Hand-over note: horizontal-shaft impact crusher for limestone and demolition concrete

I visited a quarry group that is replacing worn crushers on existing foundations. It and similar customers would take 100 machines a year. The crushers stand outdoors in dust and work one shift a day.

What they need:
- At least 80 t/h from lumps up to 300 mm. Concrete brings reinforcement and the odd digger tooth; tramp iron 110 mm thick must pass without damage at any setting.
- The last crushing gap set anywhere from 10 to 75 mm, with the machine stopped.
- Wear parts changed on site. The service hoist lifts 400 kg, so no wear part may weigh more. Opening the machine must not need a crane: a power pack gives 160 bar and 8 l/min.
- Nobody may open an inspection door before the rotor stands still (ISO 14119).
- Closed, it must fit 2.8 m along the shaft, 3.3 m front to back and 3.0 m high. The slab takes 21 t without the motor.

What it must fit (x from the centre line, y from the slab's front line, mm):
- Slab: discharge opening 1480 wide, y 145 to 1965. Twelve M24 anchors: x 0 and ±650 at y 50 and 2060; x ±935 at y 300, 1400 and 1800.
- Feed chute: flange 1690 x 1130 at 58.5° to the horizontal, lower edge 1480 above the slab and 329 ahead of the front line; opening 1500 x 915; 20 holes of 18.
- Motor, already there: 132 kW, 985 rpm, seven-groove ISO 4183 section D pulley, datum diameter 355, belts centred at x 1288.

The maker is a heavy fabrication shop with cutting, forming, welding, heat treatment, large machining and painting. It has suppliers for iron and steel castings, forgings, rubber, hydraulics, bearings and controls.

# The design

**What the stone and the iron ask for**

The motor gives 132 kW. At 80 t/h that is 1.65 kWh for each tonne; whether limestone and concrete need more, a crushing test must show. The harder case is the digger tooth: whatever the stone is thrown against must give way by more than 100 mm, then return to the same gap. I take 100 kN at the toe of a crushing face as the blow that drives it to its stop.

I choose a rotor of 1250 mm over the tips and 1400 mm long. A crusher pulley of 656 datum turns it at 985 x 355 / 656 = 533 rpm, or about 530 with belt slip. The tips then run at π x 1.25 x 530 / 60 = 34.7 m/s. Four blow bars pass 35 times a second. Stone arriving at about 3 m/s falls 85 mm between bars, close to the 80 mm that each bar stands above the rotor's shell. With two bars it would fall 170 mm and strike the shell.

**Three aprons, two of them in a tipping hood**

Two aprons would have to go from a first gap of 125 mm straight to about 25 mm. I use three, set to 125, 40 and 25 mm. The third hangs in the base, the others in the hood.

For access I weigh a fixed housing with large doors against a housing that splits. Doors might let a bar out sideways, but the 44 liners on the upper two aprons would stay hard to reach. So the rear half tips back 56° about pins at the base's rear edge, and the hoist works from above. Eight M24 bolts hold the joint. Two 90 mm cylinders push 102 kN each at 160 bar. On a 664 mm lever that makes 135 kN m, against an estimated 46 kN m for the hood. The pack moves them at 10.5 mm/s, so the 523 mm of travel takes about 50 s.

**Letting iron through**

Hydraulic aprons would need pressure while crushing. A 90 mm cylinder yielding 70 mm displaces 0.45 l in one blow; the pack delivers 0.13 l/s. Accumulators could cover that, but springs need no oil supply at all.

Each apron hangs on an 80 mm axle and is held by two M48 rods through a crosshead. Two springs of 485 N/mm press the crosshead on its rests. Fitted 30 mm short of free length, they start at 29 kN and reach 97 kN after 70 mm, taking 4.4 kJ. Sleeves meet the retainers at a spring length of 260 mm, before the coils close at about 240. A one-way damper between the springs slows the return.

The third apron's rods pull 255 mm below its axle and its toe is 502 mm away, so 70 mm at the rods gives about 138 mm of arc at the toe. The second has 542 and 929 mm, and gives 120. Nuts on both sides of the crosshead set the gap, and a cross pin in each rod stops the apron short of the bars. As bars wear, that pin is moved outward; each rod has four holes for it, 20 mm apart.

**Holding the bars**

A blow bar is 100 x 320 x 1400 mm, about 330 kg. At 55.5 rad/s and 463 mm radius it pulls outward with 330 x 0.463 x 55.5² = 470 kN. Clamping alone is no answer to that. A groove in the bar's back hooks over a rib on a welded backing bar; 16 mm of flank over 1354 mm carries about 22 MPa. Wedges at 10° press the bar back, and the spin tightens them.

The rotor body is four 130 mm discs on a hub tube, joined by webs and closed by shells. Filling the 840 mm between the discs would add about 3 t and take the machine past 21 t.

The shaft is 42CrMo4, held in the hub by two locking assemblies. Half the rotor's estimated 6.9 t is 34 kN, and a 100 kN blow at a bar's end puts 86 kN on the near bearing. At the shoulder, 290 mm from that bearing, 120 kN bends the 180 mm section to about 61 MPa. The belts' pull, about 20 kN, adds about 9 MPa. Spherical roller bearings 22236 K sit on shelves outside the walls, away from the stone. The pulley-side one is fixed; the other floats.

**Material and process at 100 machines a year**

Housings are mostly 20 mm S355 plate, laser-cut and welded. That suits 100 sets with no tooling, and bores that must line up are machined after welding. Side walls carry 30 mm wear plate of 450 HB, which leaves 10 mm beside the bars. Its bolt heads bear near the back, so 17 mm can wear away before they lose hold.

The 52 apron liners are one shape, 5,200 a year, so a casting pattern pays. Bars and apron liners are sand-cast 34CrNiMo6, hardened to about 52 HRC. High-chrome iron would last longer on abrasive stone, but it is brittle and this feed contains iron. Pulley and bearing covers are cast iron, the bearing housings cast steel.

Bearings, cylinders, dampers, springs, locking assemblies, switches and standard fasteners are bought.

**Keeping people out**

The rotor has no brake and runs on for minutes. Each door therefore has a spring-shot switch bolt that a solenoid draws only when the plant's monitor reports standstill. The hood has its own switch. A hand-operated 40 mm bolt locks the rotor for service, and two more hold the open hood.

**Order of assembly**

Weld and machine the housings, with the dowel holes of base and front housing drilled together, then paint and line them. Hang the third apron in the base. Build the rotor with its bars, bearings and pulley, then lower it between the chocks on the shelves. Bolt on the front housing. Hang two aprons in the hood, pin it on, connect the cylinders, fit the joint bolts and switches, and set the gaps.

**Check against the brief**

- 80 t/h and 300 mm feed: to be tested.
- Tramp iron of 110 mm: met by geometry. The second apron opens least, from 16 mm at its closest setting to about 130. Whether the blow or the damped return does any damage is to be tested.
- Last gap 10 to 75 mm: met with new bars, 8 to 85. Missed with worn bars while the pins guard them: after 20 mm of wear the pin stops the apron at 28 mm, and the next hole, worth 39 mm at the toe, lets it into the bars. The pins need finer steps before release.
- Wear parts under 400 kg: met. The heaviest, a blow bar, is 352 kg even as a plain block.
- Opening without a crane: met, in about 50 s once the eight bolts are out.
- Doors locked until standstill: to be tested. The locks are there, but their release comes from the plant's monitor.
- Space: met, about 2.53 x 3.00 x 2.69 m closed, within 2.8 x 3.3 x 3.0 m. The hood needs about 0.9 m more behind, and passes 3.04 m high as it tips.
- Mass: met, 19 t against the slab's 21 t.
- Slab, chute and belts: met; foot, mouth flange and pulley carry the given patterns.
- Outdoors in dust, one shift a day: not shown. Labyrinths, felts and gaskets are drawn; their sealing is to be tried in dust and rain, and the bearings' life worked out.

I see three weak spots, and all stay open. The bars wear faster than high-chrome iron on abrasive stone; the buyer must be asked what bar life he needs. The cross pins must go back before new or turned bars or new apron liners run, and only the fitter's care ensures it. A forgotten pin can let the second or third apron into bars running at 34.7 m/s, and broken metal may fly out of the mouth. Before I release the crusher for building, the motor's start must be barred after any such change until the pins of these two aprons keep them off the bars again. That need is missed: the hood's switch tells that the hood is open, but nothing tells in which holes the four pins stand. It has still to be worked out how to sense them on rods that move with the gap and with each blow, and how the start circuit is to know new bars and liners from worn ones, for which the outer holes are right. The model lacks this start interlock. The third apron's liners are awkward: they come out between rotor and apron, with their nuts reached through hatches in the base. A trial change with the service hoist must show that this works on site; if it doesn't, the hatches must change.

design.py (build123d, millimetres) builds the pieces and their assembly, and ends with product, the parts list, where each made piece names the folder of its shop programs. Its other words: bodies: what moves as one, the first standing still; joins: how the copies of a body hold; joints: a tree, each at 0 in the pose drawn; stops: copies that meet at the end of a range; loops: pins that close a linkage; springs: their two ends; order: each copy with the way it comes from, and how far; show: about six seconds of the product at work; stands: false if it is held, hung or bolted down; mounted: what a wall, door or bench holds; yearly: how many are made in a year; spec: the ratings, loads, sizes and flows of such a product; drives: what moves each axis; tools: tool points with their payload; harnesses: wires and cables with their ends, holds and runs, cut to length. Part 1 of 5:

FILE: design.py
"""Horizontal shaft impact crusher, size 1214: rotor 1250 x 1400, three aprons, tipping hood.

x runs along the shaft toward the pulley, y from the front edge of the foot to the rear, z up.
Plates are drawn flat; those that stand along the side walls are drawn in (y, z), those across in (x, z).
"""
from collections import defaultdict, namedtuple
from math import acos, atan2, cos, degrees, dist, hypot, radians, sin, sqrt, tan

from build123d import *


# ---- Main sizes
WALL = 20
WALL_IN = 740
WALL_OUT = WALL_IN + WALL
LINER = 30
LINER_IN = WALL_IN - LINER
LINER_GAP = 6
END_PLAY, PIN_PLAY = 0.4, 0.2
PIN_RELIEF = (1.2, 3, 1)  # under a pin's head: depth, width, radius
LEAD_IN, PULLER, PULLER_TAP = (4, 8), 20, 40  # at the ends of axles and bolts
GRIP, BUSH_GRIP = 0.04, 0.08  # interference of ground pins, tightened sleeves and shrunk rings; of bushes
WELD_FIT = 0.15  # play of a turned tube in the bore that it is welded into
GASKET_T, GASKET_FITTED = 3, 2.5  # solid rubber under a bolted hatch
SPONGE_T, SPONGE_FITTED = 6, 4  # under a door, which one hand nut shuts
AXIS_Y, AXIS_Z = 850, 645
AXIS = (AXIS_Y, AXIS_Z)
REAR_IN = 1965  # inner face of the rear walls
REAR_OUT = REAR_IN + WALL

# ---- Fasteners, by thread size: class 8.8, countersunk screws and liner bolts 10.9. Bolts with neither a lock nut nor a second nut get threadlocker.
CLEAR = {5: 5.5, 12: 13.5, 16: 18, 20: 22, 24: 26, 36: 37, 48: 52}
PITCH = {5: 0.8, 12: 1.75, 16: 2, 20: 2.5, 24: 3, 36: 4, 48: 5}
FLATS = {12: 18, 16: 24, 20: 30, 24: 36, 36: 55, 48: 75}
HEAD = {12: 7.5, 16: 10, 20: 12.5, 24: 15}
NUT = {16: 14.8, 20: 18, 24: 21.5, 36: 31, 48: 38}
NUT_COLLAR = {24: (34, 29, 7.2), 36: (52, 44, 10.8)}  # ISO 7040: across its foot and its top, height
COLLAR_NUT = {16: (24, 31, 4), 20: (30, 37, 5)}  # DIN 6331: height, collar, its thickness
WASHER = {24: (25, 44, 4)}
JOINT_WASHER = (50, 6, 25)  # outside, thickness, bore
SUNK_HEAD = {12: 26.88, 16: 33.6}
LINER_BOLT, LINER_HEAD, LINER_SEAT = 20, 36, 38  # a liner bolt's thread, its deep round head, and the bore that this lies in
LINER_LAND = 6  # from a liner's back to the cone that the head bears on; it holds in full until 13 of the plate are left
NIB, NIB_HOLE = (6, 16, 28), (9, 13)  # keeps the bolt from turning: width, reach, depth; its hole: size, from the bolt's axis
NIPPLE_THREAD = (10, 1, 12)  # DIN 71412: size, pitch, tapped depth
CIRCLIP = {22: (21, 1.2), 36: (34, 1.75), 40: (37.5, 1.75), 60: (57, 2)}  # DIN 471: groove, thickness

# ---- Base
FOOT_W, FOOT_L, FOOT_T = 2125, 2110, 25
ANCHOR_D = 28
ANCHORS = [(x, y) for x in (-650, 0, 650) for y in (50, FOOT_L - 50)] + [(x, y) for x in (-935, 935) for y in (300, 1400, 1800)]
FLANGE_T, FLANGE_OUT, FLANGE_FRONT = 15, 847, 22
BASE_TOP = AXIS_Z - FLANGE_T
DECK = AXIS_Z + FLANGE_T
SIDE_FRONT = 25
FRONT_OUT = 125
FRONT_IN = FRONT_OUT + WALL
END_RIB_X = 243
NOTCH, NOTCH_R, NOTCH_PLAY = 197, 20, 3  # half the gap that the shaft is lowered through
NOTCH_BOLTS = [(AXIS_Y + v, z) for v in (-125, 125) for z in (442, 506)]
GUSSET_Y, GUSSET_FOOT, GUSSET_TOP = 100, 1060, 958
SHELF_TOP, SHELF_T, SHELF_OUT, SHELF_HALF, SHELF_NOSE, SHELF_TAIL = 410, 25, 1112, 400, 935, 975
SHELF_UNDER = SHELF_TOP - SHELF_T
SHELF_RIBS = [AXIS_Y + v for v in (-320, -155, 155, 320)]
SHELF_POSTS = [AXIS_Y + v for v in (-300, 300)]
SHELF_RIB_OUT, JACK_RIB_Y, JACK_RIB_OUT = 1104, 1540, 1040
PAD_T, PAD_W, PAD_L = 20, 190, 700
PAD_TOP = SHELF_TOP + PAD_T
CHOCK, CHOCK_LEAD = (170, 25, 20), (5, 9)  # a ridge on the pad at each end of the bearing housing; its lead-in
FRONT_ROW_Y, FRONT_PITCH, FRONT_BOLTS = 57, 191, 7
SIDE_ROW_X, SIDE_ROW_Y, SIDE_PITCH, SIDE_BOLTS = 810, 75, 128, 5
FLANGE_ROWS = [[(FRONT_PITCH * (k - FRONT_BOLTS // 2), FRONT_ROW_Y) for k in range(FRONT_BOLTS)],
               *([(s * SIDE_ROW_X, SIDE_ROW_Y + SIDE_PITCH * k) for k in range(SIDE_BOLTS)] for s in (-1, 1))]
FLANGE_BOLTS = [at for row in FLANGE_ROWS for at in row]
BASE_HATCH, BASE_HATCHWAY, BASE_HATCH_AT = (530, 232), (440, 192, 40), (348, 502)  # in the back, over the adjuster
BASE_BACK_T = 30  # it leads the third apron's blows round the hatchways
BASE_HATCH_BOLTS = [(x, z) for x in (-243, 243) for z in (-80, 80)]
DOWEL_D, DOWEL_WALL, DOWELS = 12, 2.5, [(s * SIDE_ROW_X, 628) for s in (-1, 1)]

# ---- Front housing
LOWER_WALL_Y, KNEE_Z, KNEE_ANGLE = 105, 822, 45
MITRE = WALL * tan(radians(KNEE_ANGLE / 2))
LIP, LIP_BAR, LIP_CORNER = (243, 962), 70, 9  # centre, side and corner of the square lip bar
LIP_WAY = LIP_BAR + 10  # through walls and blocks: the bar goes in as rolled, clear of its seat
LIP_SCREW, LIP_SCREWS = 16, (0, -90)  # in each block two set screws then press it on the ledge and the back: size, ways
LIP_PLAY = 2  # from each sawn end of the bar to its cover
FEED_ANGLE = -45
LIP_TURN = FEED_ANGLE + 90
FEED_UNDER, FEED_END, FEED_RIB_AT = 27, -774, -437  # from the lip bar: square to the slope, and along it
FEED_TOP = FEED_UNDER + WALL
FEED_RIB = (126, 12)
SIDE_KNEE_Z, TOP_Z, TOP_T, TOP_BACK, TOP_LAP = 945, 2425, 12, 485, 8
MOUTH, MOUTH_ANGLE = (-329, 1480), 58.5
MOUTH_W, MOUTH_L, MOUTH_T = 1690, 1130, 12
OPENING_W, OPENING_FROM, OPENING_TO = 1500, 88, 1003
MOUTH_EDGE, SILL_PITCH, SILL_HOLES, JAMB_X, JAMB_PITCH, JAMB_HOLES = 33, 188, 8, 808, 186, 6
MOUTH_HOLES = [*((SILL_PITCH * (k - (SILL_HOLES - 1) / 2), MOUTH_EDGE) for k in range(SILL_HOLES)),
               *((s * JAMB_X, MOUTH_EDGE + JAMB_PITCH * k) for s in (-1, 1) for k in range(JAMB_HOLES))]
HEADER, HEADER_H, HEADER_T = (247, 2133), 262, 15
SOFFIT_ANGLE, SOFFIT_L, SOFFIT_LIP = -7, 222, 25
SPLIT = [(AXIS_Y, 822), (AXIS_Y, 1697), (488, 2128), (582, 2412)]  # where hood and front housing meet
SPLIT_T, SPLIT_W, SPLIT_R = 12, 98, 20
SPLIT_HOLE = 32  # in the front flange: a joint bolt finds its nut within 4 each way
SPLIT_X = WALL_OUT + SPLIT_W / 2
SPLIT_BOLTS = [(0, 86), (0, 455), (0, 779), (1, 275)]  # leg of the split, and how far along it
RING_IN, RING_OUT = 93, 168
FELT_SEAT, FELT_T = 103, 16
HOOD_SEAL, HOOD_SEAL_FITTED = (50, 10), 7
COVER_SIDE, COVER_BLOCK, COVER_T, COVER_PITCH = 160, 45, 12, 116
HOOK_T, HOOK_H, HOOK_OUT, HOOK_PAD = 25, 216, 132, (70, 230, 15)
HOOK_BACK, HOOK_MOUTH, HOOK_THROAT, HOOK_TIP = 42, 60, 62, -18
FRONT_HOOK, HOOD_HOOK = (432, 1728), (1452, 1698)

# ---- Hood
HOOD_EDGE, ROOF_ANGLE, ROOF_DROP = (744, 2353), -20.7, 90  # a point and the slope of the side's top edge
HOOD_CORNER_Y, HOOD_CORNER_R, HOOD_BACK_ANGLE = 2108, 130, -81.4
ROOF_FROM, ROOF_EAVE = -168, 10  # along the top edge
ROOF_BAYS, REAR_BAY, BAY, BAY_RIB_X, HOOD_RIB_H = (290, 990), 1500, 400, 130, 80  # the hatches lie in bays between ribs
HOOD_RIB_T = 30
ROOF_RIBS = [ROOF_FROM + HOOD_RIB_T / 2, *(v + s * BAY / 2 for v in ROOF_BAYS for s in (-1, 1))]
REAR_RIBS = [835, REAR_BAY - BAY / 2, REAR_BAY + BAY / 2]
HINGE, HINGE_PIN, HINGE_R = (2200, AXIS_Z), 60, 90
HINGE_BOSS, HINGE_BOSS_D, HINGE_BOSS_NOSE, HINGE_BUSH = 20, 140, 76, 70  # nose: round the lock bolt's hole
EAR_T, EAR_TOP, EAR_TOE, EAR_ROOM = 30, 610, 2100, 15  # room: for its weld, beside the flange
EAR_PLAY = 3  # beside each hinge boss: hood and base are welded apart
GREASE_WAY = 5
HOOD_OPEN = 56  # its weight is then past the hinge
HEEL_STOP, HEEL_Z, HEEL_H, HEEL_R = (40, 110, 30), 470, 90, 35  # a heel of the open hood lands on each stop
HEEL_ROOT = 2015  # where the heel leaves the side's lower edge
EARS_X = (WALL_IN - HINGE_BOSS - EAR_PLAY - EAR_T, WALL_OUT + HINGE_BOSS + EAR_PLAY)
HATCH, HATCH_LAP, HATCH_X = (440, 340, 15), 45, 420
HATCH_BOLTS = [(x, z) for x in (-198, 0, 198) for z in (-148, 148)]
HANDLE_D, HANDLE_L, HANDLE_H, HANDLE_R, HANDLE_X = 16, 180, 60, 24, 80
BRACKET_Y, BRACKET_Z, BRACKET_W, BRACKET_T, BRACKET_OUT = 1685, 1350, 130, 15, 982
CHEEK_T, CHEEK_H, CHEEK_TOP, CHEEK_TOE, CHEEK_SPREAD, CHEEK_OUT = 25, 124, 105, 48, 110, 1002
DOUBLER, DOUBLER_STEP = (1605, 1233, 1592), (1660, 1505)  # inside, behind a bracket: front, bottom, top; corner left to a liner bolt
JACK_X, JACK_PIN, JACK_EYE, LUG_W, LUG_H = 912, 40, (90, 44), 110, 50
JACK_TOP = (BRACKET_Y, BRACKET_Z - LUG_H)
JACK_FOOT = (1465, SHELF_TOP + LUG_H)
JACK_SHUT = dist(JACK_FOOT, JACK_TOP)
JACK_STROKE, JACK_SPARE = 550, 13  # so much is left at each end, with the hood on its flange or on its heels
BARREL_D, BARREL_BORE, BARREL_FROM, BARREL_TO, JACK_ROD = 108, 90, 60, 740, 50
JACK_VALVE, JACK_VALVE_AT, PORT_OUT, HOSE_SPREAD = (84, 50, 80), 110, 84, 22  # the hoses leave the valve up along the barrel
COUPLER_Y, COUPLER_D, COUPLER_PITCH, COUPLER_TAIL, HOSE_L = 1930, 22, 1.5, 25, 600
COUPLERS = [(JACK_X + u, COUPLER_Y) for u in (-HOSE_SPREAD, HOSE_SPREAD)]

# ---- Service locks: one bolt holds the rotor, and two the open hood
BOLT_D, BOLT_PLAY, BOLT_TIP, BOLT_THROW = 40, 0.3, 28, 90  # tip: past the guide when withdrawn
BOLT_HOLE, BOLT_WAY = 42, 48  # in what it holds; in the liner
GUIDE_SIDE, GUIDE_END, GATE_W, GATE_CORNER = 60, 25, 18, 8.5  # end: beyond the handle
GUIDE_L = BOLT_THROW + 2 * GUIDE_END
KNOB_D, KNOB_STEM, KNOB_THREAD, KNOB_TAP, KNOB_SEAT = 32, (14, 85), (12, 14), 18, 17  # seat: from the bolt's axis
GATE_FLOOR, GATE_L = -KNOB_STEM[0] / 2, BOLT_THROW + KNOB_STEM[0]
HOOD_LOCK, ROTOR_LOCK_ANGLE, ROTOR_LOCK_R = (2070, 480), 125, 360
ROTOR_LOCK_DEEP, ROTOR_LOCK_ON = 50, 20  # locked so many degrees past the top, a bar and its end stops stand clear of the front housing

# ---- Side doors
DOOR, DOOR_W, DOOR_H, DOOR_T, DOOR_R, DOOR_LAP = (1108, 1236), 374, 450, 12, 5, 30
DOOR_BACK = WALL_OUT + SPONGE_FITTED
DOOR_FACE = DOOR_BACK + DOOR_T
DOOR_HINGE, DOOR_PIN, DOOR_EYE = (797, 900), 22, 21  # in (x, y)
DOOR_ARM_T, DOOR_ARM_AT, DOOR_LUG_T = 25, 188, 15
DOOR_BOLTS = [(y, z) for y in (-65, 65) for z in (-97, 142)]
DOOR_LINER, DOOR_LINER_T = (290, 378), LINER + WALL
DOOR_OPEN = 104
CLAMP, CLAMP_Z, CLAMP_GAP = (DOOR_HINGE[0], 1325), 1255, 44  # swing bolt's pin in (x, y); room between the fork's plates
FORK_OUT, FORK_FOOT, FORK_HEAD, FORK_PRONG, FORK_WEB = 925, 55, 60, 25, 45
EYE_BOLT_D, EYE_BOLT_L, EYE_BOLT_EYE, EYE_BOLT_W, EYE_BOLT_THREAD = 24, 160, 45, 25, 60
HAND_NUT, HAND_WAIST, HAND_LEVER = (66, 56), (40, 14, 30), (14, 125)
HAND_TAP = 36
LEVER_SEAT = (18, 45)  # the lever's hole in the hand nut: floor from the axis, height
CLAMP_OPEN = 88

# ---- Safety switches of hood, doors and rotor lock, the emergency stop, and their leads
SWITCH, SWITCH_AT, MAGNET_T, MAGNET_X = (88, 25, 25), (1105, 674), 13, -776  # on the left wall, far from the hinge
SWITCH_ROOM = 1165  # the hood's left flange starts behind it
SWITCH_SCREWS, SWITCH_EAR = (-39, 39), 5
DOOR_SWITCH, DOOR_SWITCH_SCREWS = (40, 80, 32), [(-13, 28), (13, 28)]
LATCH_D, LATCH_OUT, LATCH_PROUD, LATCH_THROW = 12, 18, 25, 20  # its bolt: size, from the wall, out of the case, stroke
LATCH_HOLE, LATCH_POCKET = 18, 12  # in what that bolt holds; how deep in the rotor's lock bolt
KEEPER, KEEPER_Y, KEEPER_Z = (150, 34, 15), CLAMP[1] + FORK_PRONG, 1220  # at the door's closing edge, from the fork's prong back to the wall
KEEPER_ROOM, GUIDE_ROOM = 9, 6  # from a switch's case to the keeper; to the rotor lock's guide
TERMINAL_BOX, TERMINAL_AT, SOCKET_L, SOCKET_PITCH = (64, 98, 44), (-600, 1080), 14, 28  # on the hood's rear wall
STOP_AT, STOP_BUTTON, BUTTON_STEM, BUTTON_TRAVEL = (570, 1340), (40, 32), (22, 12), 4  # on the fixed left wall; head and height; stem and its depth in the box
LEAD_D, LEAD_Y, LEAD_Z, HOOD_LEAD_Z = 5.6, REAR_OUT + TERMINAL_BOX[2] / 2, 1262, 900  # where the doors' leads and the hood switch's pass the side walls
CABLE_BUSH = (16, 22, 28)  # bore, hole, flange
CLIP_W, CLIP_T, CLIP_REACH, CLIP_EYE = 12, 2, 12, 5
DOOR_CLIP = (1700, KEEPER_Z - CLIP_REACH)
REAR_CLIPS = [(x, LEAD_Z - CLIP_REACH) for x in (480, 0, -480)]
SWITCH_CLIPS = [(y, 810) for y in (1330, 1780)]

# ---- Liners
END_LINER, END_LINER_X = (476, 304), (-482, 0, 482)
END_LINER_Z = (177, 486)
END_LINER_ROWS = (-103, 103)
END_LINER_BOLTS = [(x, z) for x in (-120, 120) for z in END_LINER_ROWS]
REAR_LINER, REAR_LINER_Z = (1440, END_LINER[1]), 825  # in the hood, behind the second apron's toe
REAR_LINER_BOLTS = [(x, z) for x in (-360, 360) for z in END_LINER_ROWS]
WIDE_LINER, WIDE_LINER_X, WIDE_BOLT_X = 714, (-360, 360), (-234, 234)
FEED_LINERS = [(-770, -373, (-594, -484)), (-367, -58, (-259, -110))]  # from, to and bolts along the slope
FEED_LINER_T, SIDE_LINER_SILL, SIDE_LINER_DROP = 40, 130, 35  # the side liners start up the mouth, and end under the header
KNEE_LINER = (17, 129, (60,))
WALL_LINER = (AXIS_Z + 5, 797, (720,))
# Side liners: y from, y to, z from, z to, bolts
FRONT_TILES = [
    (0, 567, 2040, 2310, [(173, 2083), (424, 2072), (200, 2242)]),
    (-200, 237, 1710, 2040, [(118, 1998), (-32, 1768), (173, 1768)]),
    (237, 567, 1580, 2040, [(290, 1990), (385, 1990), (278, 1637), (492, 1637)]),
    (-300, 237, 1000, 1710, [(-80, 1648), (155, 1642), (-90, 1514), (152, 1265)]),
    (237, 567, 1060, 1580, [(290, 1515), (448, 1515), (290, 1126), (448, 1126)]),
    (567, AXIS_Y, 1697, 2040, [(597, 1885), (690, 1738)]),
    (567, AXIS_Y, 1370, 1697, [(690, 1645), (690, 1421)]),
    (567, AXIS_Y, 1030, 1370, [(690, 1316), (690, 1083)]),
    (567, AXIS_Y, AXIS_Z, 1030, [(800, 965), (702, 778)]),
    (160, 567, AXIS_Z, 1060, [(425, 980), (421, 730), (254, 730)]),
]
HOOD_TILES = [
    (560, 950, 1697, 2000, [(905, 1897), (880, 1760)]),
    (950, 1330, 1697, 2000, [(1000, 1897), (1225, 1736), (1285, 1736)]),
    (AXIS_Y, 1280, 1040, 1697, [(930, 1555), (1100, 1555), (1220, 1555), (894, 1200)]),
    (1280, 1850, 1230, 1595, [(1360, 1432), (1360, 1331), (1613, 1550)]),
    (1280, 1575, 1040, 1230, [(1360, 1117), (1528, 1117)]),
    (1575, 1850, 1040, 1230, [(1623, 1117), (1709, 1117)]),
    (AXIS_Y, 1400, AXIS_Z, 1040, [(894, 965), (1267, 960), (1267, 730)]),
    (1400, 1932, AXIS_Z, 1040, [(1632, 910), (1500, 730), (1850, 730)]),
]
BASE_TILES = [
    (178, 610, FOOT_T, AXIS_Z, [(433, 560), (250, 300), (433, 110)]),
    (610, 1090, FOOT_T, AXIS_Z, [(770, 300), (930, 300), (AXIS_Y, 110)]),
    (1090, 1510, FOOT_T, AXIS_Z, [(1250, 110), (1400, 110), (1300, 560)]),
    (1510, 1932, FOOT_T, AXIS_Z, [(1640, 110), (1640, 560), (1850, 320)]),
]

# ---- Rotor; its sections are drawn for the top bar, in (ahead, outward)
TIP_R, ROTOR_L, BARS = 625, 1400, 4
BAR_T, BAR_H, BAR_TOP = 100, 320, 623
BAR_MID = BAR_TOP - BAR_H / 2
GROOVE_DEEP, GROOVE_MOUTH, GROOVE_FLOOR, GROOVE_ROOT = 20, 70, 50, 6
RIB_PLAY = (4, 6)  # at the tip and at the outer flank of the backing bar's rib; the running bar hangs on its inner flank
BODY_L = 1360
DISC_R, DISC_T, DISCS = 520, 130, 4
DISC_PITCH = (BODY_L - DISC_T) / (DISCS - 1)
DISCS_X = [DISC_PITCH * (k - (DISCS - 1) / 2) for k in range(DISCS)]
HUB_D, HUB_BORE = 340, 240
HUB_COVER, HUB_SCREWS, HUB_TAP = (336, 10), (3, 298), 24  # screws: count, circle
SLOT_FLOOR, SLOT_CORNER, SLOT_LEDGE = 300, 17, -90
DIMPLE_D, DIMPLE_FLOOR = 34, SLOT_FLOOR - 12  # the tip of a wedge's screw stands in it, so that a slack wedge can't walk off its disc
BACKING_T, BACKING_FROM, BACKING_TO, BACKING_BEVEL = 90, 320, 525, (30, 15)
BAFFLE_T, BAFFLE_FACE = 16, -56  # from the backing bar down to the hub
WEDGE_FROM, WEDGE_TO, WEDGE_FOOT, WEDGE_ANGLE, WEDGE_SCREW = 338, 448, 90, 10, 100  # it can rise 26 and sink 16: 4.6 and 2.8 across the slot
WEDGE_W, WEDGE_THREAD, WEDGE_BORE = 120, 50, 25
WEDGE_BACK = BAR_T / 2
WEDGE_SCREW_AT = WEDGE_BACK + 42  # a key reaches the set screw down the wedge's bore, and a spanner its lock nut under the wedge
WEB_T, WEB_ANGLE = 40, 135
WEB_TO = sqrt(DISC_R ** 2 - WEB_T ** 2 / 4)
SHELL_T, SHELL_L, SHELL_ARC = 25, BODY_L - 40, 34  # from the backing bar back over the webs
SHELL_FROM = degrees(acos((-BAR_T / 2 - BACKING_T) / DISC_R))
STOP_T, STOP_H, STOP_SCREWS, STOP_TAP = 16, 76, (-115, -75), 34
BAR_DRAFT, BAR_REBATE, BAR_PLAY = 1.5, 35, 3  # an end stop lies in a rebate at each end, with this play
SLING_D, SLING_DEEP = 25, 60  # the pins of the lifting tongs go into the bar's ends
SLING_HOLES = [(16, BAR_MID + v) for v in (-35, 35)]  # either way up they lie inside the discs' rims, where the bar doesn't wear
LOCK = (200, 260, 65)  # locking assembly: bore, outside, width
LOCK_FROM = BODY_L / 2 - 80
SHAFT_STEP = 690
CENTRE_HOLE = (8, 17, 16)  # DIN 332 A: pilot, mouth, depth
WALL_SEAT, JOURNAL, PULLEY_SEAT = 180, 160, 150
RPM, MOTOR_WATTS = 530, 132000
BELT_PULL, APRON_BLOW = 20000, 100000  # N: of seven belts; of tramp iron that drives an apron to its stop

# ---- Bearings and pulley
BEARING_X = 980
BEARING, RACE_D = (180, 320, 86), 292  # 22236 K
ROLLER, ROLLERS, CONTACT_ANGLE, RING_RIB = (37, 33), 19, 9.5, 226  # to a row; the inner ring across its ribs
SLEEVE_L, SLEEVE_NUT, SLEEVE_TAPER = 131, (230, 27, 18, 8), 12  # H3136
TAB_WASHER, TAB_IN, TAB_OUT = (214, 2.5), (20, 174), (16, 8)  # MB36: outside, thickness; inner tab: width, across the bore; bent tab: width, height
SLEEVE_TOP = BEARING[2] / 2 + SLEEVE_NUT[1] + 2 * TAB_WASHER[1]
HOUSING_W, HOUSING_R, HOUSING_HALF, HOUSING_EAR, HOUSING_EAR_TOP = 160, 200, 280, 165, 20
HOUSING_BOLTS = [(x, y) for x in (-56, 56) for y in (-243, 243)]
HOUSING_STUD_L, HOUSING_STUD_TOP = 380, 726
HOUSING_DRAFT, HOUSING_CHAMFER, BORE_LEAD = 1, 8, 1.5
CAP_D, CAP_T, CAP_SPIGOT, CAP_CIRCLE, CAP_BOLTS = 380, 15, 27, 352, 6
CAP_TAP = 24
CAP_RING, CAP_GROOVE = (313, 4), (3.5, 4.7, 3.2)  # O-ring; its groove: from the flange, width, depth under the bore
LIP_SEAL = (180, 210, 15)  # DIN 3760
MAZE_D, MAZE_W, MAZE_FLANGE, MAZE_BOSS, MAZE_FLOAT = 236, 40, 12, 256, 6
ABUTMENT, RING_PLAY = (210, 192, 10, 18), 0.2  # stepped ring behind a bearing: outside, recess, length of its neck and of its bore
CAP_DISH = 5  # in the blind cover, for the floating end of the shaft
SHAFT_SHOULDER, JOURNAL_END = BEARING_X - HOUSING_W / 2 - MAZE_W, BEARING_X + HOUSING_W / 2
NIPPLE_X, NIPPLE_SEAT, NIPPLE_FACE = 62, HOUSING_R - 4, 18
GREASE_HOLE = (10, NIPPLE_X - HOUSING_W / 2)  # through a cover's spigot: size, height
PULLEY_FROM, PULLEY_W, PULLEY_D, PULLEY_RIM = 1144, 288, 672, 544
PULLEY_MID, PULLEY_TO, PULLEY_DRAFT = PULLEY_FROM + PULLEY_W / 2, PULLEY_FROM + PULLEY_W, 4
V_COUNT, V_PITCH, V_TOP, V_DEEP, V_ANGLE = 7, 37, 32.5, 28, 38  # ISO 4183, section D
PULLEY_HUB_D, PULLEY_HUB_FROM, PULLEY_HUB_TO = 272, 1110, 1395
PULLEY_WEB, PULLEY_HOLES = 50, (6, 70, 410, 43)  # holes: count, size, circle, first angle
KEY = (36, 20, 250, 12)  # DIN 6885: width, height, length, depth in the shaft
KEY_X = (PULLEY_HUB_FROM + PULLEY_HUB_TO) / 2
KEYWAY_TO = PULLEY_SEAT / 2 + KEY[1] - KEY[3] + 0.4
END_PLATE, END_BOLT_R, END_BOLT_ANGLE, END_TAP = (212, 12), 48, 20, 42

# ---- Aprons: axle, top of the face, slope of each row of liners
FIRST_AXLE, FIRST_FACE, FIRST_ROWS = (672, 2114), (458, 2012), (-34, -20, -38, -46, -58, -70)
SECOND_AXLE, SECOND_FACE, SECOND_ROWS = (1650, 1672), (1490, 1560), (-62, -76, -90, -102, -114)
THIRD_AXLE, THIRD_FACE, THIRD_ROWS = (1790, 530), (1614, 490), (-132, -140)  # the grinding path in the base, all of it under its axle
BLOCK, BLOCK_PITCH, ROW_PITCH = (342, 165, 70), 348, 170
BLOCKS_X = [BLOCK_PITCH * (k - 1.5) for k in range(4)]
BLOCK_BOLTS, BLOCK_POCKET, BLOCK_DRAFT = (-78, 78), (48, 38, 35), 1.5
APRON_W, APRON_T, APRON_BEND, APRON_TRIM = 1384, 30, 60, 10  # the bent plate behind the liners
APRON_BACK = BLOCK[2] + APRON_T
APRON_RIB_T, APRON_RIBS_X = 40, (-670, -BLOCK_PITCH, 0, BLOCK_PITCH, 670)
# The ribs' backs, from the toe up round the axle: y, z, radius
RIB_BACK = 1830
FIRST_RIB = [(1345, 1375, 20), (1345, 1700, 300), (1327, 1837, 55), (646, 2244, 90)]
SECOND_RIB = [(1675, 678, 20), (RIB_BACK, 1030, 200), (RIB_BACK, 1380, 400), (1735, 1780, 95), (1520, 1780, 95)]
THIRD_RIB = [(1820, 175, 40), (1820, 335, 100), (1895, 480, 100), (1895, 635, 100), (1690, 635, 95)]
AXLE_D, AXLE_PLAY, TUBE_D, TUBE_BORE, BOSS_T = 80, 0.3, 130, 86, 35
TUBE_L, RIB_BORE = 2 * (WALL_IN - BOSS_T - 1), TUBE_D + WELD_FIT
BOSS_WAY = TUBE_D + 30  # in a liner, round a boss and its weld
APRON_BUSH = (90, 80)  # ISO 4379: outside, length

# ---- Apron adjusters
ROD_D, ROD_X, ROD_L, ROD_THREAD = 48, BLOCK_PITCH, 635, 275  # length: from the fork's pin; the seal never meets the thread
ROD_PIN = (10, 80, 2)  # ISO 8752: size, length, wall; one locks the rod in its fork, and one over the setting nut keeps the apron off the bars
STOP_HOLES = [553 + 20 * k for k in range(4)]  # for that pin, which is moved out hole by hole as bars and liners wear, and back before new ones run
FORK_WAY, FORK_RECESS = 130, 20  # through the wall, and so deep into the seat
FORK_PIN, FORK_W, FORK_R, FORK_THROAT, FORK_TOP = 36, 90, 40, 94, 144
FORK_GAP, FORK_ROOT = APRON_RIB_T + 4, 8.5
CROWN_SLOT = (11, 16)  # across the fork's crown, as on a castle nut: the rod's pin finds it at every half turn, with 3 to spare
FORK_CROWN = FORK_TOP - CROWN_SLOT[1] / 2
FORK_TAP = FORK_TOP - FORK_THROAT + 3 * PITCH[ROD_D]
SLIDE_BLOCK, SLIDE_PLAY, SLIDE_CORNER = (60, 52, FORK_GAP - 1), 0.3, 8.5  # on the fork's pin; its play in the rib's slot, and the slot's corners
SEAT, CROSSHEAD = (900, 200, 50), (840, 200, 70)
STUD_X, STUD_D, STUD_THREAD, REST_H, REST_D, REST_BORE = 150, 40, 36, 150, 76, 44
STUD_PLAY, STUD_RELIEF = 0.5, (30, 8)
SPRING_D, SPRING_WIRE, SPRING_FITTED, SPRING_FREE, SPRING_COILS = 170, 30, 330, 360, 6  # a pair gives 29 to 97 kN, and takes 4.4 kJ
RETAINER = (180, 25)
SPRING_SLEEVE = (SPRING_D - 2 * SPRING_WIRE - 5, 65)
ROD_SEAL = (78, 8, 44)  # outside, thickness, free bore
YIELD = 70  # travel of a crosshead
# A damper between the springs lets the apron yield freely and takes their work on the way back: the crosshead lands at 0.25 m/s.
DAMPER_D, DAMPER_L, DAMPER_BORE, DAMPER_ROD, DAMPER_PISTON = 90, 190, 70, 36, 25
DAMPER_SPARE, DAMPER_GLAND, DAMPER_FLATS = 5, 15, (55, 20)  # stroke left at each end; its floor; the hexagon on its top
DAMPER_NOSE, DAMPER_FOOT = (56, 2, 60), (24, 35)  # threads: in the crosshead, with its pitch, and in the seat
CROSSHEAD_AT = SEAT[2] + REST_H
SPRING_AT = CROSSHEAD_AT + CROSSHEAD[2]
RETAINER_AT = SPRING_AT + SPRING_FITTED
STUD_TOP = RETAINER_AT + RETAINER[1] + NUT[STUD_THREAD] + SPRING_FREE - SPRING_FITTED  # the nut starts on the free spring
FIRST_SEAT_AT, SECOND_SEAT_Z, THIRD_SEAT_Z = 640, 1130, 275  # along the roof; up the rear walls
ROOF_PIN, REAR_PIN, BASE_PIN = 245, 225, 230  # a fork's pin behind the wall's outer face
# With new bars the gaps are set to 125, 40 and 25, and tramp iron opens them to 220, 155 and 157. The nuts open them to 185, 85
# and 85, where each apron can still yield in full, and close them to 81, 16 and 8, where the cross pins stop them. With the pins
# in the last holes the set gaps are kept through 66, 117 and 112 of wear.


# ---------------------------------------------------------------- plane geometry
def step(point, angle, ahead, left=0.0):
    """The point so far ahead of another at an angle, and so far to the left."""
    c, s = cos(radians(angle)), sin(radians(angle))
    return (point[0] + ahead * c - left * s, point[1] + ahead * s + left * c)


def heading(a, b):
    return degrees(atan2(b[1] - a[1], b[0] - a[0]))


def turned(point, centre, angle):
    return step(centre, heading(centre, point) + angle, dist(centre, point))


def beside(line, left):
    """A polyline moved to its left, with mitred corners."""
    ways = [heading(a, b) for a, b in zip(line, line[1:])]
    pairs = zip([ways[0], *ways], [*ways, ways[-1]])
    return [step(p, (a + b) / 2, 0, left / cos(radians(b - a) / 2)) for p, (a, b) in zip(line, pairs)]


def at_height(point, angle, z):
    return (point[0] + (z - point[1]) / tan(radians(angle)), z)


def at_depth(point, angle, y):
    return (y, point[1] + (y - point[0]) * tan(radians(angle)))


def box(u0, u1, v0, v1, radius=0):
    return [(u0, v0, radius), (u1, v0, radius), (u1, v1, radius), (u0, v1, radius)]


def centred(w, h, radius=0, at=(0, 0)):
    return box(at[0] - w / 2, at[0] + w / 2, at[1] - h / 2, at[1] + h / 2, radius)


def both_halves(half):
    return half + [(-p[0], *p[1:]) for p in reversed(half)]


def drilled(places, d):
    return [(*p, d) for p in places]


def hatch_taps(hatches):
    return [(x + u, y + v) for x, y in hatches for u, v in HATCH_BOLTS]


def hatchways(hatches):
    return [centred(HATCH[0] - 2 * HATCH_LAP, HATCH[1] - 2 * HATCH_LAP, 20, at) for at in hatches]


def apron_face(apron):
    """The corners of an apron's face, and the middle of each row; rows spread where the face bulges."""
    start, rows = apron.face, apron.rows
    spread = [0, *(BLOCK[2] * tan(radians(max(b - a, 0)) / 2) for a, b in zip(rows, rows[1:])), 0]
    corners, middles = [start], []
    for angle, before, after in zip(rows, spread, spread[1:]):
        middles.append(step(corners[-1], angle, before + ROW_PITCH / 2))
        corners.append(step(corners[-1], angle, before + ROW_PITCH + after))
    return corners, middles


def apron_bends(apron, depth, trim=0):
    """The line so far behind an apron's face, with the radii that its plate's bends have there."""
    first, *knees, last = beside(apron_face(apron)[0], depth)
    radii = [APRON_BEND + (depth - BLOCK[2] if b < a else APRON_BACK - depth) for a, b in zip(apron.rows, apron.rows[1:])]
    return [step(first, apron.rows[0], trim), *[(*knee, r) for knee, r in zip(knees, radii)], step(last, apron.rows[-1], -trim)]


def apron_pin(apron):
    return step(apron.seat, apron.slope, 0, -apron.depth)


def apron_swing(apron, rise):
    """How far an apron turns while its rods rise, and how far the pin then runs along its slot."""
    a, b = turned([p - q for p, q in zip(apron_pin(apron), apron.axle)], (0, 0), -apron.slope)
    swing = acos(b / hypot(a, b + rise)) - atan2(a, b + rise)
    return degrees(swing), a * cos(swing) + (b + rise) * sin(swing) - a


def setting(apron, hole):
    """The rods' travel by their nuts: in until the cross pin in that hole meets the nut, and out to the end of the thread."""
    nut = apron.depth + CROSSHEAD_AT
    return [nut + CROSSHEAD[2] + NUT[ROD_D] - hole + ROD_PIN[0] // 2, nut - NUT[ROD_D] - ROD_L + ROD_THREAD]


def when_shut(point):
    """Where a point of the open hood lies when the hood is shut."""
    return turned(point, HINGE, HOOD_OPEN)


JACK_TRAVEL = dist(when_shut(JACK_FOOT), JACK_TOP) - JACK_SHUT
ROTOR_LOCK = step(AXIS, ROTOR_LOCK_ANGLE, ROTOR_LOCK_R)
ROOF = step(HOOD_EDGE, ROOF_ANGLE, 0, -ROOF_DROP)
ROOF_END = at_depth(step(ROOF, ROOF_ANGLE, 0, -WALL), ROOF_ANGLE, REAR_OUT)
Apron = namedtuple("Apron", "host axle face rows rib depth stop seat slope covers")  # seat, slope: of its adjuster; covers: the turn of those on its axle
APRONS = {
    "third": Apron("frame", THIRD_AXLE, THIRD_FACE, THIRD_ROWS, THIRD_RIB, BASE_PIN, STOP_HOLES[0], (REAR_OUT, THIRD_SEAT_Z), -90, 0),
    "second": Apron("hood", SECOND_AXLE, SECOND_FACE, SECOND_ROWS, SECOND_RIB, REAR_PIN, STOP_HOLES[0], (REAR_OUT, SECOND_SEAT_Z), -90, 0),
    "first": Apron("hood", FIRST_AXLE, FIRST_FACE, FIRST_ROWS, FIRST_RIB, ROOF_PIN, STOP_HOLES[2], step(ROOF, ROOF_ANGLE, FIRST_SEAT_AT), ROOF_ANGLE, 45),
}
MOUTH_BACK = step(MOUTH, MOUTH_ANGLE, 0, -MOUTH_T)
KNEE_IN = (LOWER_WALL_Y + WALL, KNEE_Z - MITRE)
LINER_CONE = LINER_LAND + (LINER_SEAT - CLEAR[LINER_BOLT]) / 2
SEAT_OUT = LIP_BAR / 2 + WALL
LIP_SCREW_L = (COVER_SIDE - LIP_BAR) // 2
KNEE_L = (LIP[0] - LOWER_WALL_Y + LIP[1] - KNEE_Z) / sqrt(2) - SEAT_OUT
COVER_BOLTS = [(u * COVER_PITCH / 2, v * COVER_PITCH / 2) for u in (-1, 1) for v in (-1, 1)]
CAP_HOLES = [step((0, 0), 360 / CAP_BOLTS * k, CAP_CIRCLE / 2) for k in range(CAP_BOLTS)]
END_BOLTS = [step((0, 0), END_BOLT_ANGLE + a, END_BOLT_R) for a in (0, 180)]
HUB_HOLES = [step((0, 0), 360 / HUB_SCREWS[0] * k, HUB_SCREWS[1] / 2) for k in range(HUB_SCREWS[0])]
BAR_REBATES = [box(s * (BODY_L / 2 - BAR_PLAY), s * (ROTOR_L / 2 + STOP_T), -BAR_T, BAR_REBATE - BAR_T / 2, GROOVE_ROOT) for s in (-1, 1)]
DOORWAY = centred(DOOR_W - 2 * DOOR_LAP, DOOR_H - 2 * DOOR_LAP, 10, DOOR)
DOOR_EDGE, HATCH_EDGE = centred(DOOR_W, DOOR_H, DOOR_R, DOOR), centred(*HATCH[:2], 10)
ROOF_HATCHES, REAR_HATCHES = ([(x, v) for v in bays for x in (-HATCH_X, HATCH_X)] for bays in (ROOF_BAYS, [REAR_BAY]))
BASE_HATCH_EDGE, BASE_HATCHES = centred(*BASE_HATCH, 10), [(s * BASE_HATCH_AT[0], BASE_HATCH_AT[1]) for s in (-1, 1)]
BASE_HATCH_TAPS = [(x + u, z + v) for x, z in BASE_HATCHES for u, v in BASE_HATCH_BOLTS]
MAGNET_TAPS = [(MAGNET_X, SWITCH_AT[0] + u) for u in SWITCH_SCREWS]
DOOR_SWITCH_AT = (KEEPER_Y + KEEPER[2] + KEEPER_ROOM + DOOR_SWITCH[1] / 2, KEEPER_Z)
LOCK_SWITCH_AT = step(ROTOR_LOCK, 90, GUIDE_SIDE / 2 + GUIDE_ROOM + DOOR_SWITCH[1] / 2)
SIDE_TAPS = [DOOR_CLIP, *SWITCH_CLIPS, *(step(SWITCH_AT, 0, u) for u in SWITCH_SCREWS), *(step(DOOR_SWITCH_AT, 90, *at) for at in DOOR_SWITCH_SCREWS)]
FRONT_TAPS = [*(step(STOP_AT, 0, u) for u in SWITCH_SCREWS), *(step(LOCK_SWITCH_AT, 180, *at) for at in DOOR_SWITCH_SCREWS)]
REAR_TAPS = REAR_CLIPS + [step(TERMINAL_AT, 0, u) for u in SWITCH_SCREWS]
SOCKETS = [(u * SOCKET_PITCH / 2, v * (TERMINAL_BOX[1] / 2 + SOCKET_L), TERMINAL_BOX[2] / 2) for v in (-1, 1) for u in (-1, 1)]  # their mouths: two below, two above
DOOR_ARMS_Z = [DOOR[1] + v - DOOR_ARM_T / 2 for v in (-DOOR_ARM_AT, DOOR_ARM_AT)]
AXLE_L = 2 * (WALL_OUT + COVER_BLOCK) - END_PLAY
LIP_L = 2 * (WALL_OUT + COVER_BLOCK - LIP_PLAY)
HINGE_GRIP = EARS_X[1] + EAR_T - EARS_X[0]
JACK_GRIP = JACK_EYE[1] + 2 + 2 * WALL
DOOR_GRIP = EYE_BOLT_W + 1 + 2 * DOOR_LUG_T


# ---------------------------------------------------------------- features that many pieces share
def outline(corners):
    """A face through corners (u, v) or (u, v, radius)."""
    points = [c[:2] for c in corners]
    if sum(a[0] * b[1] - b[0] * a[1] for a, b in zip(points, points[1:] + points[:1])) < 0:
        points.reverse()
    with BuildSketch() as face:
        Polygon(*points, align=None)
        for u, v, *radius in corners:
            if any(radius):
                fillet(face.vertices().sort_by_distance((u, v, 0))[0], radius[0])
    return face.sketch


def plate(shape, thickness, holes=(), windows=()):
    """A flat plate on z = 0, with round holes (u, v, d) and windows."""
    face = outline(shape) if isinstance(shape, list) else shape
    openings = [outline(w) for w in windows]
    with BuildPart() as piece:
        with BuildSketch():
            add(face)
            for opening in openings:
                add(opening, mode=Mode.SUBTRACT)
            for u, v, d in holes:
                with Locations((u, v)):
                    Circle(d / 2, mode=Mode.SUBTRACT)
        extrude(amount=thickness)
    return piece.part


def disc(d, thickness, bore=0, holes=()):
    with BuildSketch() as face:
        Circle(d / 2)
    return plate(face.sketch, thickness, [*holes, *([(0, 0, bore)] if bore else [])])


def lug(foot, eye, radius, bore, thickness, holes=()):
    """A plate that runs from the points of its foot round an eye."""
    first, last = (step(eye, heading(eye, p) + way * degrees(acos(radius / dist(eye, p))), radius) for p, way in ((foot[0], -1), (foot[-1], 1)))
    web = outline([first, *foot, last])
    with BuildSketch() as face:
        add(web)
        with Locations(eye):
            Circle(radius)
    return plate(face.sketch, thickness, [(*eye, bore), *holes])


def spun(profile):
    """A turned piece about z, from its half section (r, z)."""
    section = outline(profile)
    with BuildPart() as piece:
        with BuildSketch(Plane.XZ):
            add(section)
        revolve(axis=Axis.Z)
    return piece.part


def prism(section, length):
    """One section along z, centred on z = 0."""
    face = outline(section)
    with BuildPart() as piece:
        extrude(face, amount=length / 2, both=True)
    return piece.part


def liner(shape, bolts, thickness=LINER):
    """A wear plate with its back on z = 0. The bolts' heads bear near the back, each with its nib toward +y."""
    blank, bore = plate(shape, thickness), CLEAR[LINER_BOLT] / 2
    seat = spun([(0, 0), (bore, 0), (bore, LINER_LAND), (LINER_SEAT / 2, LINER_CONE), (LINER_SEAT / 2, thickness), (0, thickness)])
    with BuildPart() as piece:
        add(blank)
        with Locations(*[(u, v + NIB_HOLE[1]) for u, v in bolts]):
            Hole(NIB_HOLE[0] / 2)
        with Locations(*bolts):
            add(seat, mode=Mode.SUBTRACT)
    return piece.part


def other_hand(part):
    with BuildPart() as piece:
        mirror(part, about=Plane.YZ)
    return piece.part


UP_FROM = (Align.CENTER, Align.CENTER, Align.MIN)
DOWN_FROM = (Align.CENTER, Align.CENTER, Align.MAX)


def tap_drill_depth(d, depth):
    return depth + 3 * PITCH[d]


def tapped_hole(d, depth):
    """The room of a blind thread under z = 0, with the rest of its drilled hole."""
    core, floor = (d - PITCH[d]) / 2, tap_drill_depth(d, depth)
    return spun([(0, 0), (d / 2, 0), (d / 2, -depth), (core, -depth), (core, -floor), (0, -floor)])


def hexagon(flats, height):
    corner, edge = flats / sqrt(3) + 0.05, 0.062 * flats
    blank = spun([(0, 0), (corner, 0), (corner, height - edge), (flats / 2 - 0.2, height), (0, height)])
    with BuildPart() as piece:
        with BuildSketch():
            RegularPolygon(flats / 2, 6, major_radius=False)
        extrude(amount=height)
        add(blank, mode=Mode.INTERSECT)
    return piece.part


def hex_bolt(d, length):
    head = hexagon(FLATS[d], HEAD[d])
    with BuildPart() as piece:
        add(head)
        Cylinder(d / 2, length, align=DOWN_FROM)
    return piece.part


def hex_nut(d):
    blank = hexagon(FLATS[d], NUT[d])
    with BuildPart() as piece:
        add(blank)
        Hole(d / 2)
    return piece.part


def lock_nut(d):
    foot, top, height = NUT_COLLAR[d]
    nut, collar = hex_nut(d), spun([(d / 2, NUT[d]), (foot / 2, NUT[d]), (foot / 2, NUT[d] + height, (foot - top) / 2), (d / 2, NUT[d] + height)])
    with BuildPart() as piece:
        add([nut, collar])
    return piece.part


def collar_nut(d):
    height, collar, thickness = COLLAR_NUT[d]
    flats = hexagon(FLATS[d], height)
    with BuildPart() as piece:
        add(flats)
        Cylinder(collar / 2, thickness, align=UP_FROM)
        Hole(d / 2)
    return piece.part


def slotted_nut(d, outside, height, slot, deep):
    ring = disc(outside, height, d)
    with BuildPart() as piece:
        add(ring)
        with PolarLocations(outside / 2, 4):
            Box(2 * deep, slot, height, align=UP_FROM, mode=Mode.SUBTRACT)
    return piece.part


def washer(d):
    bore, outside, thickness = WASHER[d]
    return disc(outside, thickness, bore)


def sunk_screw(d, length):
    blank = spun([(0, 0), (SUNK_HEAD[d] / 2, 0), (d / 2, (d - SUNK_HEAD[d]) / 2), (d / 2, 0.1 * d - length), (0.4 * d, -length), (0, -length)])
    with BuildPart() as piece:
        add(blank)
        with BuildSketch():
            RegularPolygon(0.3 * d, 6, major_radius=False)
        extrude(amount=-0.3 * d, mode=Mode.SUBTRACT)
    return piece.part


def liner_bolt(length):
    """The head lies flush in a side liner, and wears down with it."""
    r, neck = LINER_BOLT / 2, LINER_LAND - LINER - (CLEAR[LINER_BOLT] - LINER_BOLT) / 2
    blank = spun([(0, 0), (LINER_HEAD / 2, 0), (LINER_HEAD / 2, neck + LINER_HEAD / 2 - r), (r, neck), (r, 2 - length), (r - 2, -length), (0, -length)])
    with BuildPart() as piece:
        add(blank)
        Box(*NIB, align=(Align.CENTER, Align.MIN, Align.MAX))
    return piece.part


def set_screw(d, length):
    """ISO 4026."""
    with BuildPart() as piece:
        Cylinder(d / 2, length, align=DOWN_FROM)
        with BuildSketch():
            RegularPolygon(d / 4, 6, major_radius=False)
        extrude(amount=-0.6 * d, mode=Mode.SUBTRACT)
    return piece.part


def cap_screw(length):
    """ISO 4762, M5."""
    with BuildPart() as piece:
        Cylinder(4.25, 5, align=UP_FROM)
        Cylinder(2.5, length, align=DOWN_FROM)
        with BuildSketch(Plane.XY.offset(5)):
            RegularPolygon(2, 6, major_radius=False)
        extrude(amount=-2.5, mode=Mode.SUBTRACT)
    return piece.part


def plain_bush(bore, outside, length):
    """ISO 4379 C; the end on z = 0 leads in."""
    r = (outside + BUSH_GRIP) / 2
    return spun([(bore / 2 + 1, 0), (r - 0.8, 0), (r, 3), (r, length), (bore / 2 + 1, length), (bore / 2, length - 1), (bore / 2, 1)])

def headed_pin(d, grip, cheek):
    """Head on z = 0, shank toward -z: a relief, a drive fit in the first cheek, then a running fit, and a DIN 471 groove past the grip."""
    groove, clip = CIRCLIP[d]
    r, tight, head, relief = (d - PIN_PLAY) / 2, (d + GRIP) / 2, d / 2 + 5, d / 2 - PIN_RELIEF[0]
    _, wide, root = PIN_RELIEF
    near, far, end = grip + 0.5, grip + 0.6 + clip, round(grip + 5 + d / 6)
    return spun([(0, d / 5), (head - 1, d / 5), (head, d / 5 - 1), (head, 0), (relief, 0, root), (relief, -wide, root), (tight, -wide),
                 (tight, 2 - cheek), (r, 1 - cheek), (r, -near), (groove / 2, -near), (groove / 2, -far), (r, -far),
                 (r, 2 - end), (r - 2, -end), (0, -end)])


def spring_pin(d, length, wall):
    """ISO 8752, as it sits in its hole; centred on z = 0."""
    with BuildPart() as piece:
        with BuildSketch():
            Circle((d + GRIP) / 2)
            Circle(d / 2 - wall, mode=Mode.SUBTRACT)
            Rectangle(wall / 2, d, align=(Align.CENTER, Align.MIN), mode=Mode.SUBTRACT)
        extrude(amount=length / 2, both=True)
    return piece.part


def circlip(d):
    groove, thickness = CIRCLIP[d]
    eye = 1 + d / 16
    with BuildPart() as piece:
        with BuildSketch():
            Circle(0.56 * d + 1)
            with Locations(*[(groove / 2 + 1.4 * eye, s * 1.4 * eye) for s in (-1, 1)]):
                Circle(eye)
                Circle(eye / 3, mode=Mode.SUBTRACT)
            Circle(groove / 2 - 0.1, mode=Mode.SUBTRACT)  # it springs onto the groove's floor
            Rectangle(d, eye, align=(Align.MIN, Align.CENTER), mode=Mode.SUBTRACT)
        extrude(amount=thickness)
    return piece.part


# ---------------------------------------------------------------- base
def make_foot_plate():
    return plate(box(-FOOT_W / 2, FOOT_W / 2, 0, FOOT_L), FOOT_T, drilled(ANCHORS, ANCHOR_D), [box(-WALL_IN, WALL_IN, FRONT_IN, REAR_IN)])


def make_base_side():
    front, rear = AXIS_Y - NOTCH, AXIS_Y + NOTCH
    shape = [(SIDE_FRONT, FOOT_T), (REAR_OUT, FOOT_T), (REAR_OUT, BASE_TOP), (rear, BASE_TOP), (rear, SHELF_TOP, NOTCH_R),
             (front, SHELF_TOP, NOTCH_R), (front, BASE_TOP), (SIDE_FRONT, BASE_TOP)]
    return plate(shape, WALL, [*drilled([b for tile in BASE_TILES for b in tile[4]], CLEAR[20]), (*THIRD_AXLE, AXLE_D)])


def make_notch_plate():
    """Closes the side wall under the shaft, and carries the lower felts. It ends under the base's joint face, so that nothing of the hood passes it."""
    shape = box(AXIS_Y - NOTCH + NOTCH_PLAY, AXIS_Y + NOTCH - NOTCH_PLAY, SHELF_TOP + NOTCH_PLAY, AXIS_Z - NOTCH_PLAY, NOTCH_R - NOTCH_PLAY)
    shape[2:] = [corner[:2] for corner in shape[2:]]
    return plate(shape, WALL, [*drilled(NOTCH_BOLTS, CLEAR[20]), (*AXIS, 2 * FELT_SEAT)])


def make_base_end():
    bolts = [(x + u, z + v) for x in END_LINER_X for z in END_LINER_Z for u, v in END_LINER_BOLTS]
    return plate(box(-WALL_IN, WALL_IN, FOOT_T, BASE_TOP), WALL, drilled(bolts, CLEAR[20]))


def fork_ways(seat):
    return [(x, seat, FORK_WAY) for x in (-ROD_X, ROD_X)]


def base_hatchway(at=(0, 0)):
    return centred(*BASE_HATCHWAY, at)


def make_base_back():
    """Each hatchway opens on two bays of the third apron, and on the nuts of their liners."""
    holes = fork_ways(THIRD_SEAT_Z) + drilled(BASE_HATCH_TAPS, 16)
    return plate(box(-WALL_IN, WALL_IN, FOOT_T, BASE_TOP), BASE_BACK_T, holes, [base_hatchway(at) for at in BASE_HATCHES])


def make_base_hatch():
    """Of wear plate, as stone rebounds on it."""
    return plate(BASE_HATCH_EDGE, HATCH[2], drilled(BASE_HATCH_BOLTS, CLEAR[16]))


def make_base_hatch_gasket():
    return plate(BASE_HATCH_EDGE, GASKET_T, drilled(BASE_HATCH_BOLTS, CLEAR[16]), [base_hatchway()])


def make_end_rib():
    return plate(box(0, FRONT_OUT - SIDE_FRONT, FOOT_T, BASE_TOP), WALL)


def make_gusset():
    return plate([(WALL_OUT, FOOT_T), (GUSSET_FOOT, FOOT_T), (GUSSET_TOP, BASE_TOP), (WALL_OUT, BASE_TOP)], WALL)


def make_shelf():
    shape = [(WALL_OUT, GUSSET_Y + WALL), (SHELF_NOSE, GUSSET_Y + WALL), (SHELF_OUT, AXIS_Y - SHELF_HALF),
             (SHELF_OUT, AXIS_Y + SHELF_HALF), (SHELF_TAIL, REAR_IN), (WALL_OUT, REAR_IN)]
    return plate(shape, SHELF_T, [(BEARING_X + x, AXIS_Y + y, CLEAR[24]) for x, y in HOUSING_BOLTS] + drilled(COUPLERS, COUPLER_D))


def shelf_rib(reach):
    return plate([(WALL_OUT, FOOT_T), (GUSSET_FOOT, FOOT_T), (reach, SHELF_UNDER), (WALL_OUT, SHELF_UNDER)], WALL)


def make_shelf_rib():
    return shelf_rib(SHELF_RIB_OUT)


def make_jack_rib():
    return shelf_rib(JACK_RIB_OUT)


def make_shelf_post():
    return plate(box(WALL_OUT, FLANGE_OUT, SHELF_TOP, BASE_TOP), WALL)


def pad_section():
    """In (y, z): the housing drops between the two chocks."""
    inner, top, (back, down) = HOUSING_HALF + END_PLAY / 2, PAD_T + CHOCK[2], CHOCK_LEAD
    outer = HOUSING_HALF + CHOCK[1]
    return both_halves([(PAD_L / 2, 0), (PAD_L / 2, PAD_T), (outer, PAD_T), (outer, top), (inner + back, top), (inner, top - down), (inner, PAD_T)])


def make_bearing_pad():
    sole, section = plate(centred(PAD_W, PAD_L), PAD_T), outline(pad_section())
    with BuildPart() as piece:
        add(sole)
        with BuildSketch(Plane.YZ):
            add(section)
        extrude(amount=CHOCK[0] / 2, both=True)
        with Locations(*HOUSING_BOLTS):
            Hole(CLEAR[24] / 2)
    return piece.part


def front_flange(inner):
    half = [(FLANGE_OUT, FLANGE_FRONT), (FLANGE_OUT, AXIS_Y - NOTCH), (WALL_IN, AXIS_Y - NOTCH), (WALL_IN, inner)]
    return plate(both_halves(half), FLANGE_T, [*drilled(FLANGE_BOLTS, CLEAR[16]), *drilled(DOWELS, DOWEL_D)])


def make_dowel():
    return spring_pin(DOWEL_D, 2 * FLANGE_T, DOWEL_WALL)


def make_base_front_flange():
    return front_flange(FRONT_IN)


def make_base_rear_flange():
    between_ears = EARS_X[0] - EAR_ROOM
    half = [(WALL_IN, REAR_IN), (WALL_IN, AXIS_Y + NOTCH), (FLANGE_OUT, AXIS_Y + NOTCH), (FLANGE_OUT, REAR_OUT),
            (between_ears, REAR_OUT), (between_ears, FOOT_L - FLANGE_FRONT)]
    return plate(both_halves(half), FLANGE_T, drilled(MAGNET_TAPS, 5))


def make_hinge_ear():
    foot = [(REAR_OUT, EAR_TOP), (REAR_OUT, FOOT_T), (EAR_TOE, FOOT_T)]
    return lug(foot, HINGE, HINGE_R, HINGE_PIN, EAR_T, [(*HOOD_LOCK, BOLT_D)])


def make_heel_stop():
    return plate(centred(*HEEL_STOP[:2]), HEEL_STOP[2])


def make_jack_lug():
    return lug([(-LUG_W / 2, -LUG_H), (LUG_W / 2, -LUG_H)], (0, 0), JACK_EYE[0] / 2, JACK_PIN, WALL)


# ---------------------------------------------------------------- front housing
def split_edge(left):
    """The line of the split, so far toward the front (negative: toward the rear), with the bends of its flanges."""
    low, first, second, top = beside(SPLIT, left)
    middle = SPLIT_R + SPLIT_T
    return [low, (*first, middle - left), (*second, middle + left), top]


def tongue(split, way):
    """Between the shaft and the flange, a side wall reaches down to the joint face, over the notch plate."""
    end = AXIS_Y + way * (NOTCH - 1)
    return [(split, AXIS_Z + 1), (end, AXIS_Z + 1), (end, DECK)]


def lip_window():
    return [step(LIP, FEED_ANGLE, u, v) for u, v, _ in centred(LIP_WAY, LIP_WAY)]


def make_housing_flange():
    return front_flange(LOWER_WALL_Y + WALL)


def housing_side(*holes):
    low, first, second, top = split_edge(0.5)
    shape = [(SIDE_FRONT, DECK), *tongue(low[0], -1)[::-1], first, second, at_height(top, heading(*SPLIT[2:]), TOP_Z),
             at_height(MOUTH_BACK, MOUTH_ANGLE, TOP_Z), MOUTH_BACK, (SIDE_FRONT, SIDE_KNEE_Z)]
    bolts = drilled([b for tile in FRONT_TILES for b in tile[4]], CLEAR[20])
    return plate(shape, WALL, [*bolts, *holes, (*AXIS, 2 * FELT_SEAT)], [lip_window()])


def make_housing_side():
    return housing_side()


def make_left_housing_side():
    return housing_side((*ROTOR_LOCK, BOLT_D), *drilled(FRONT_TAPS, 5))
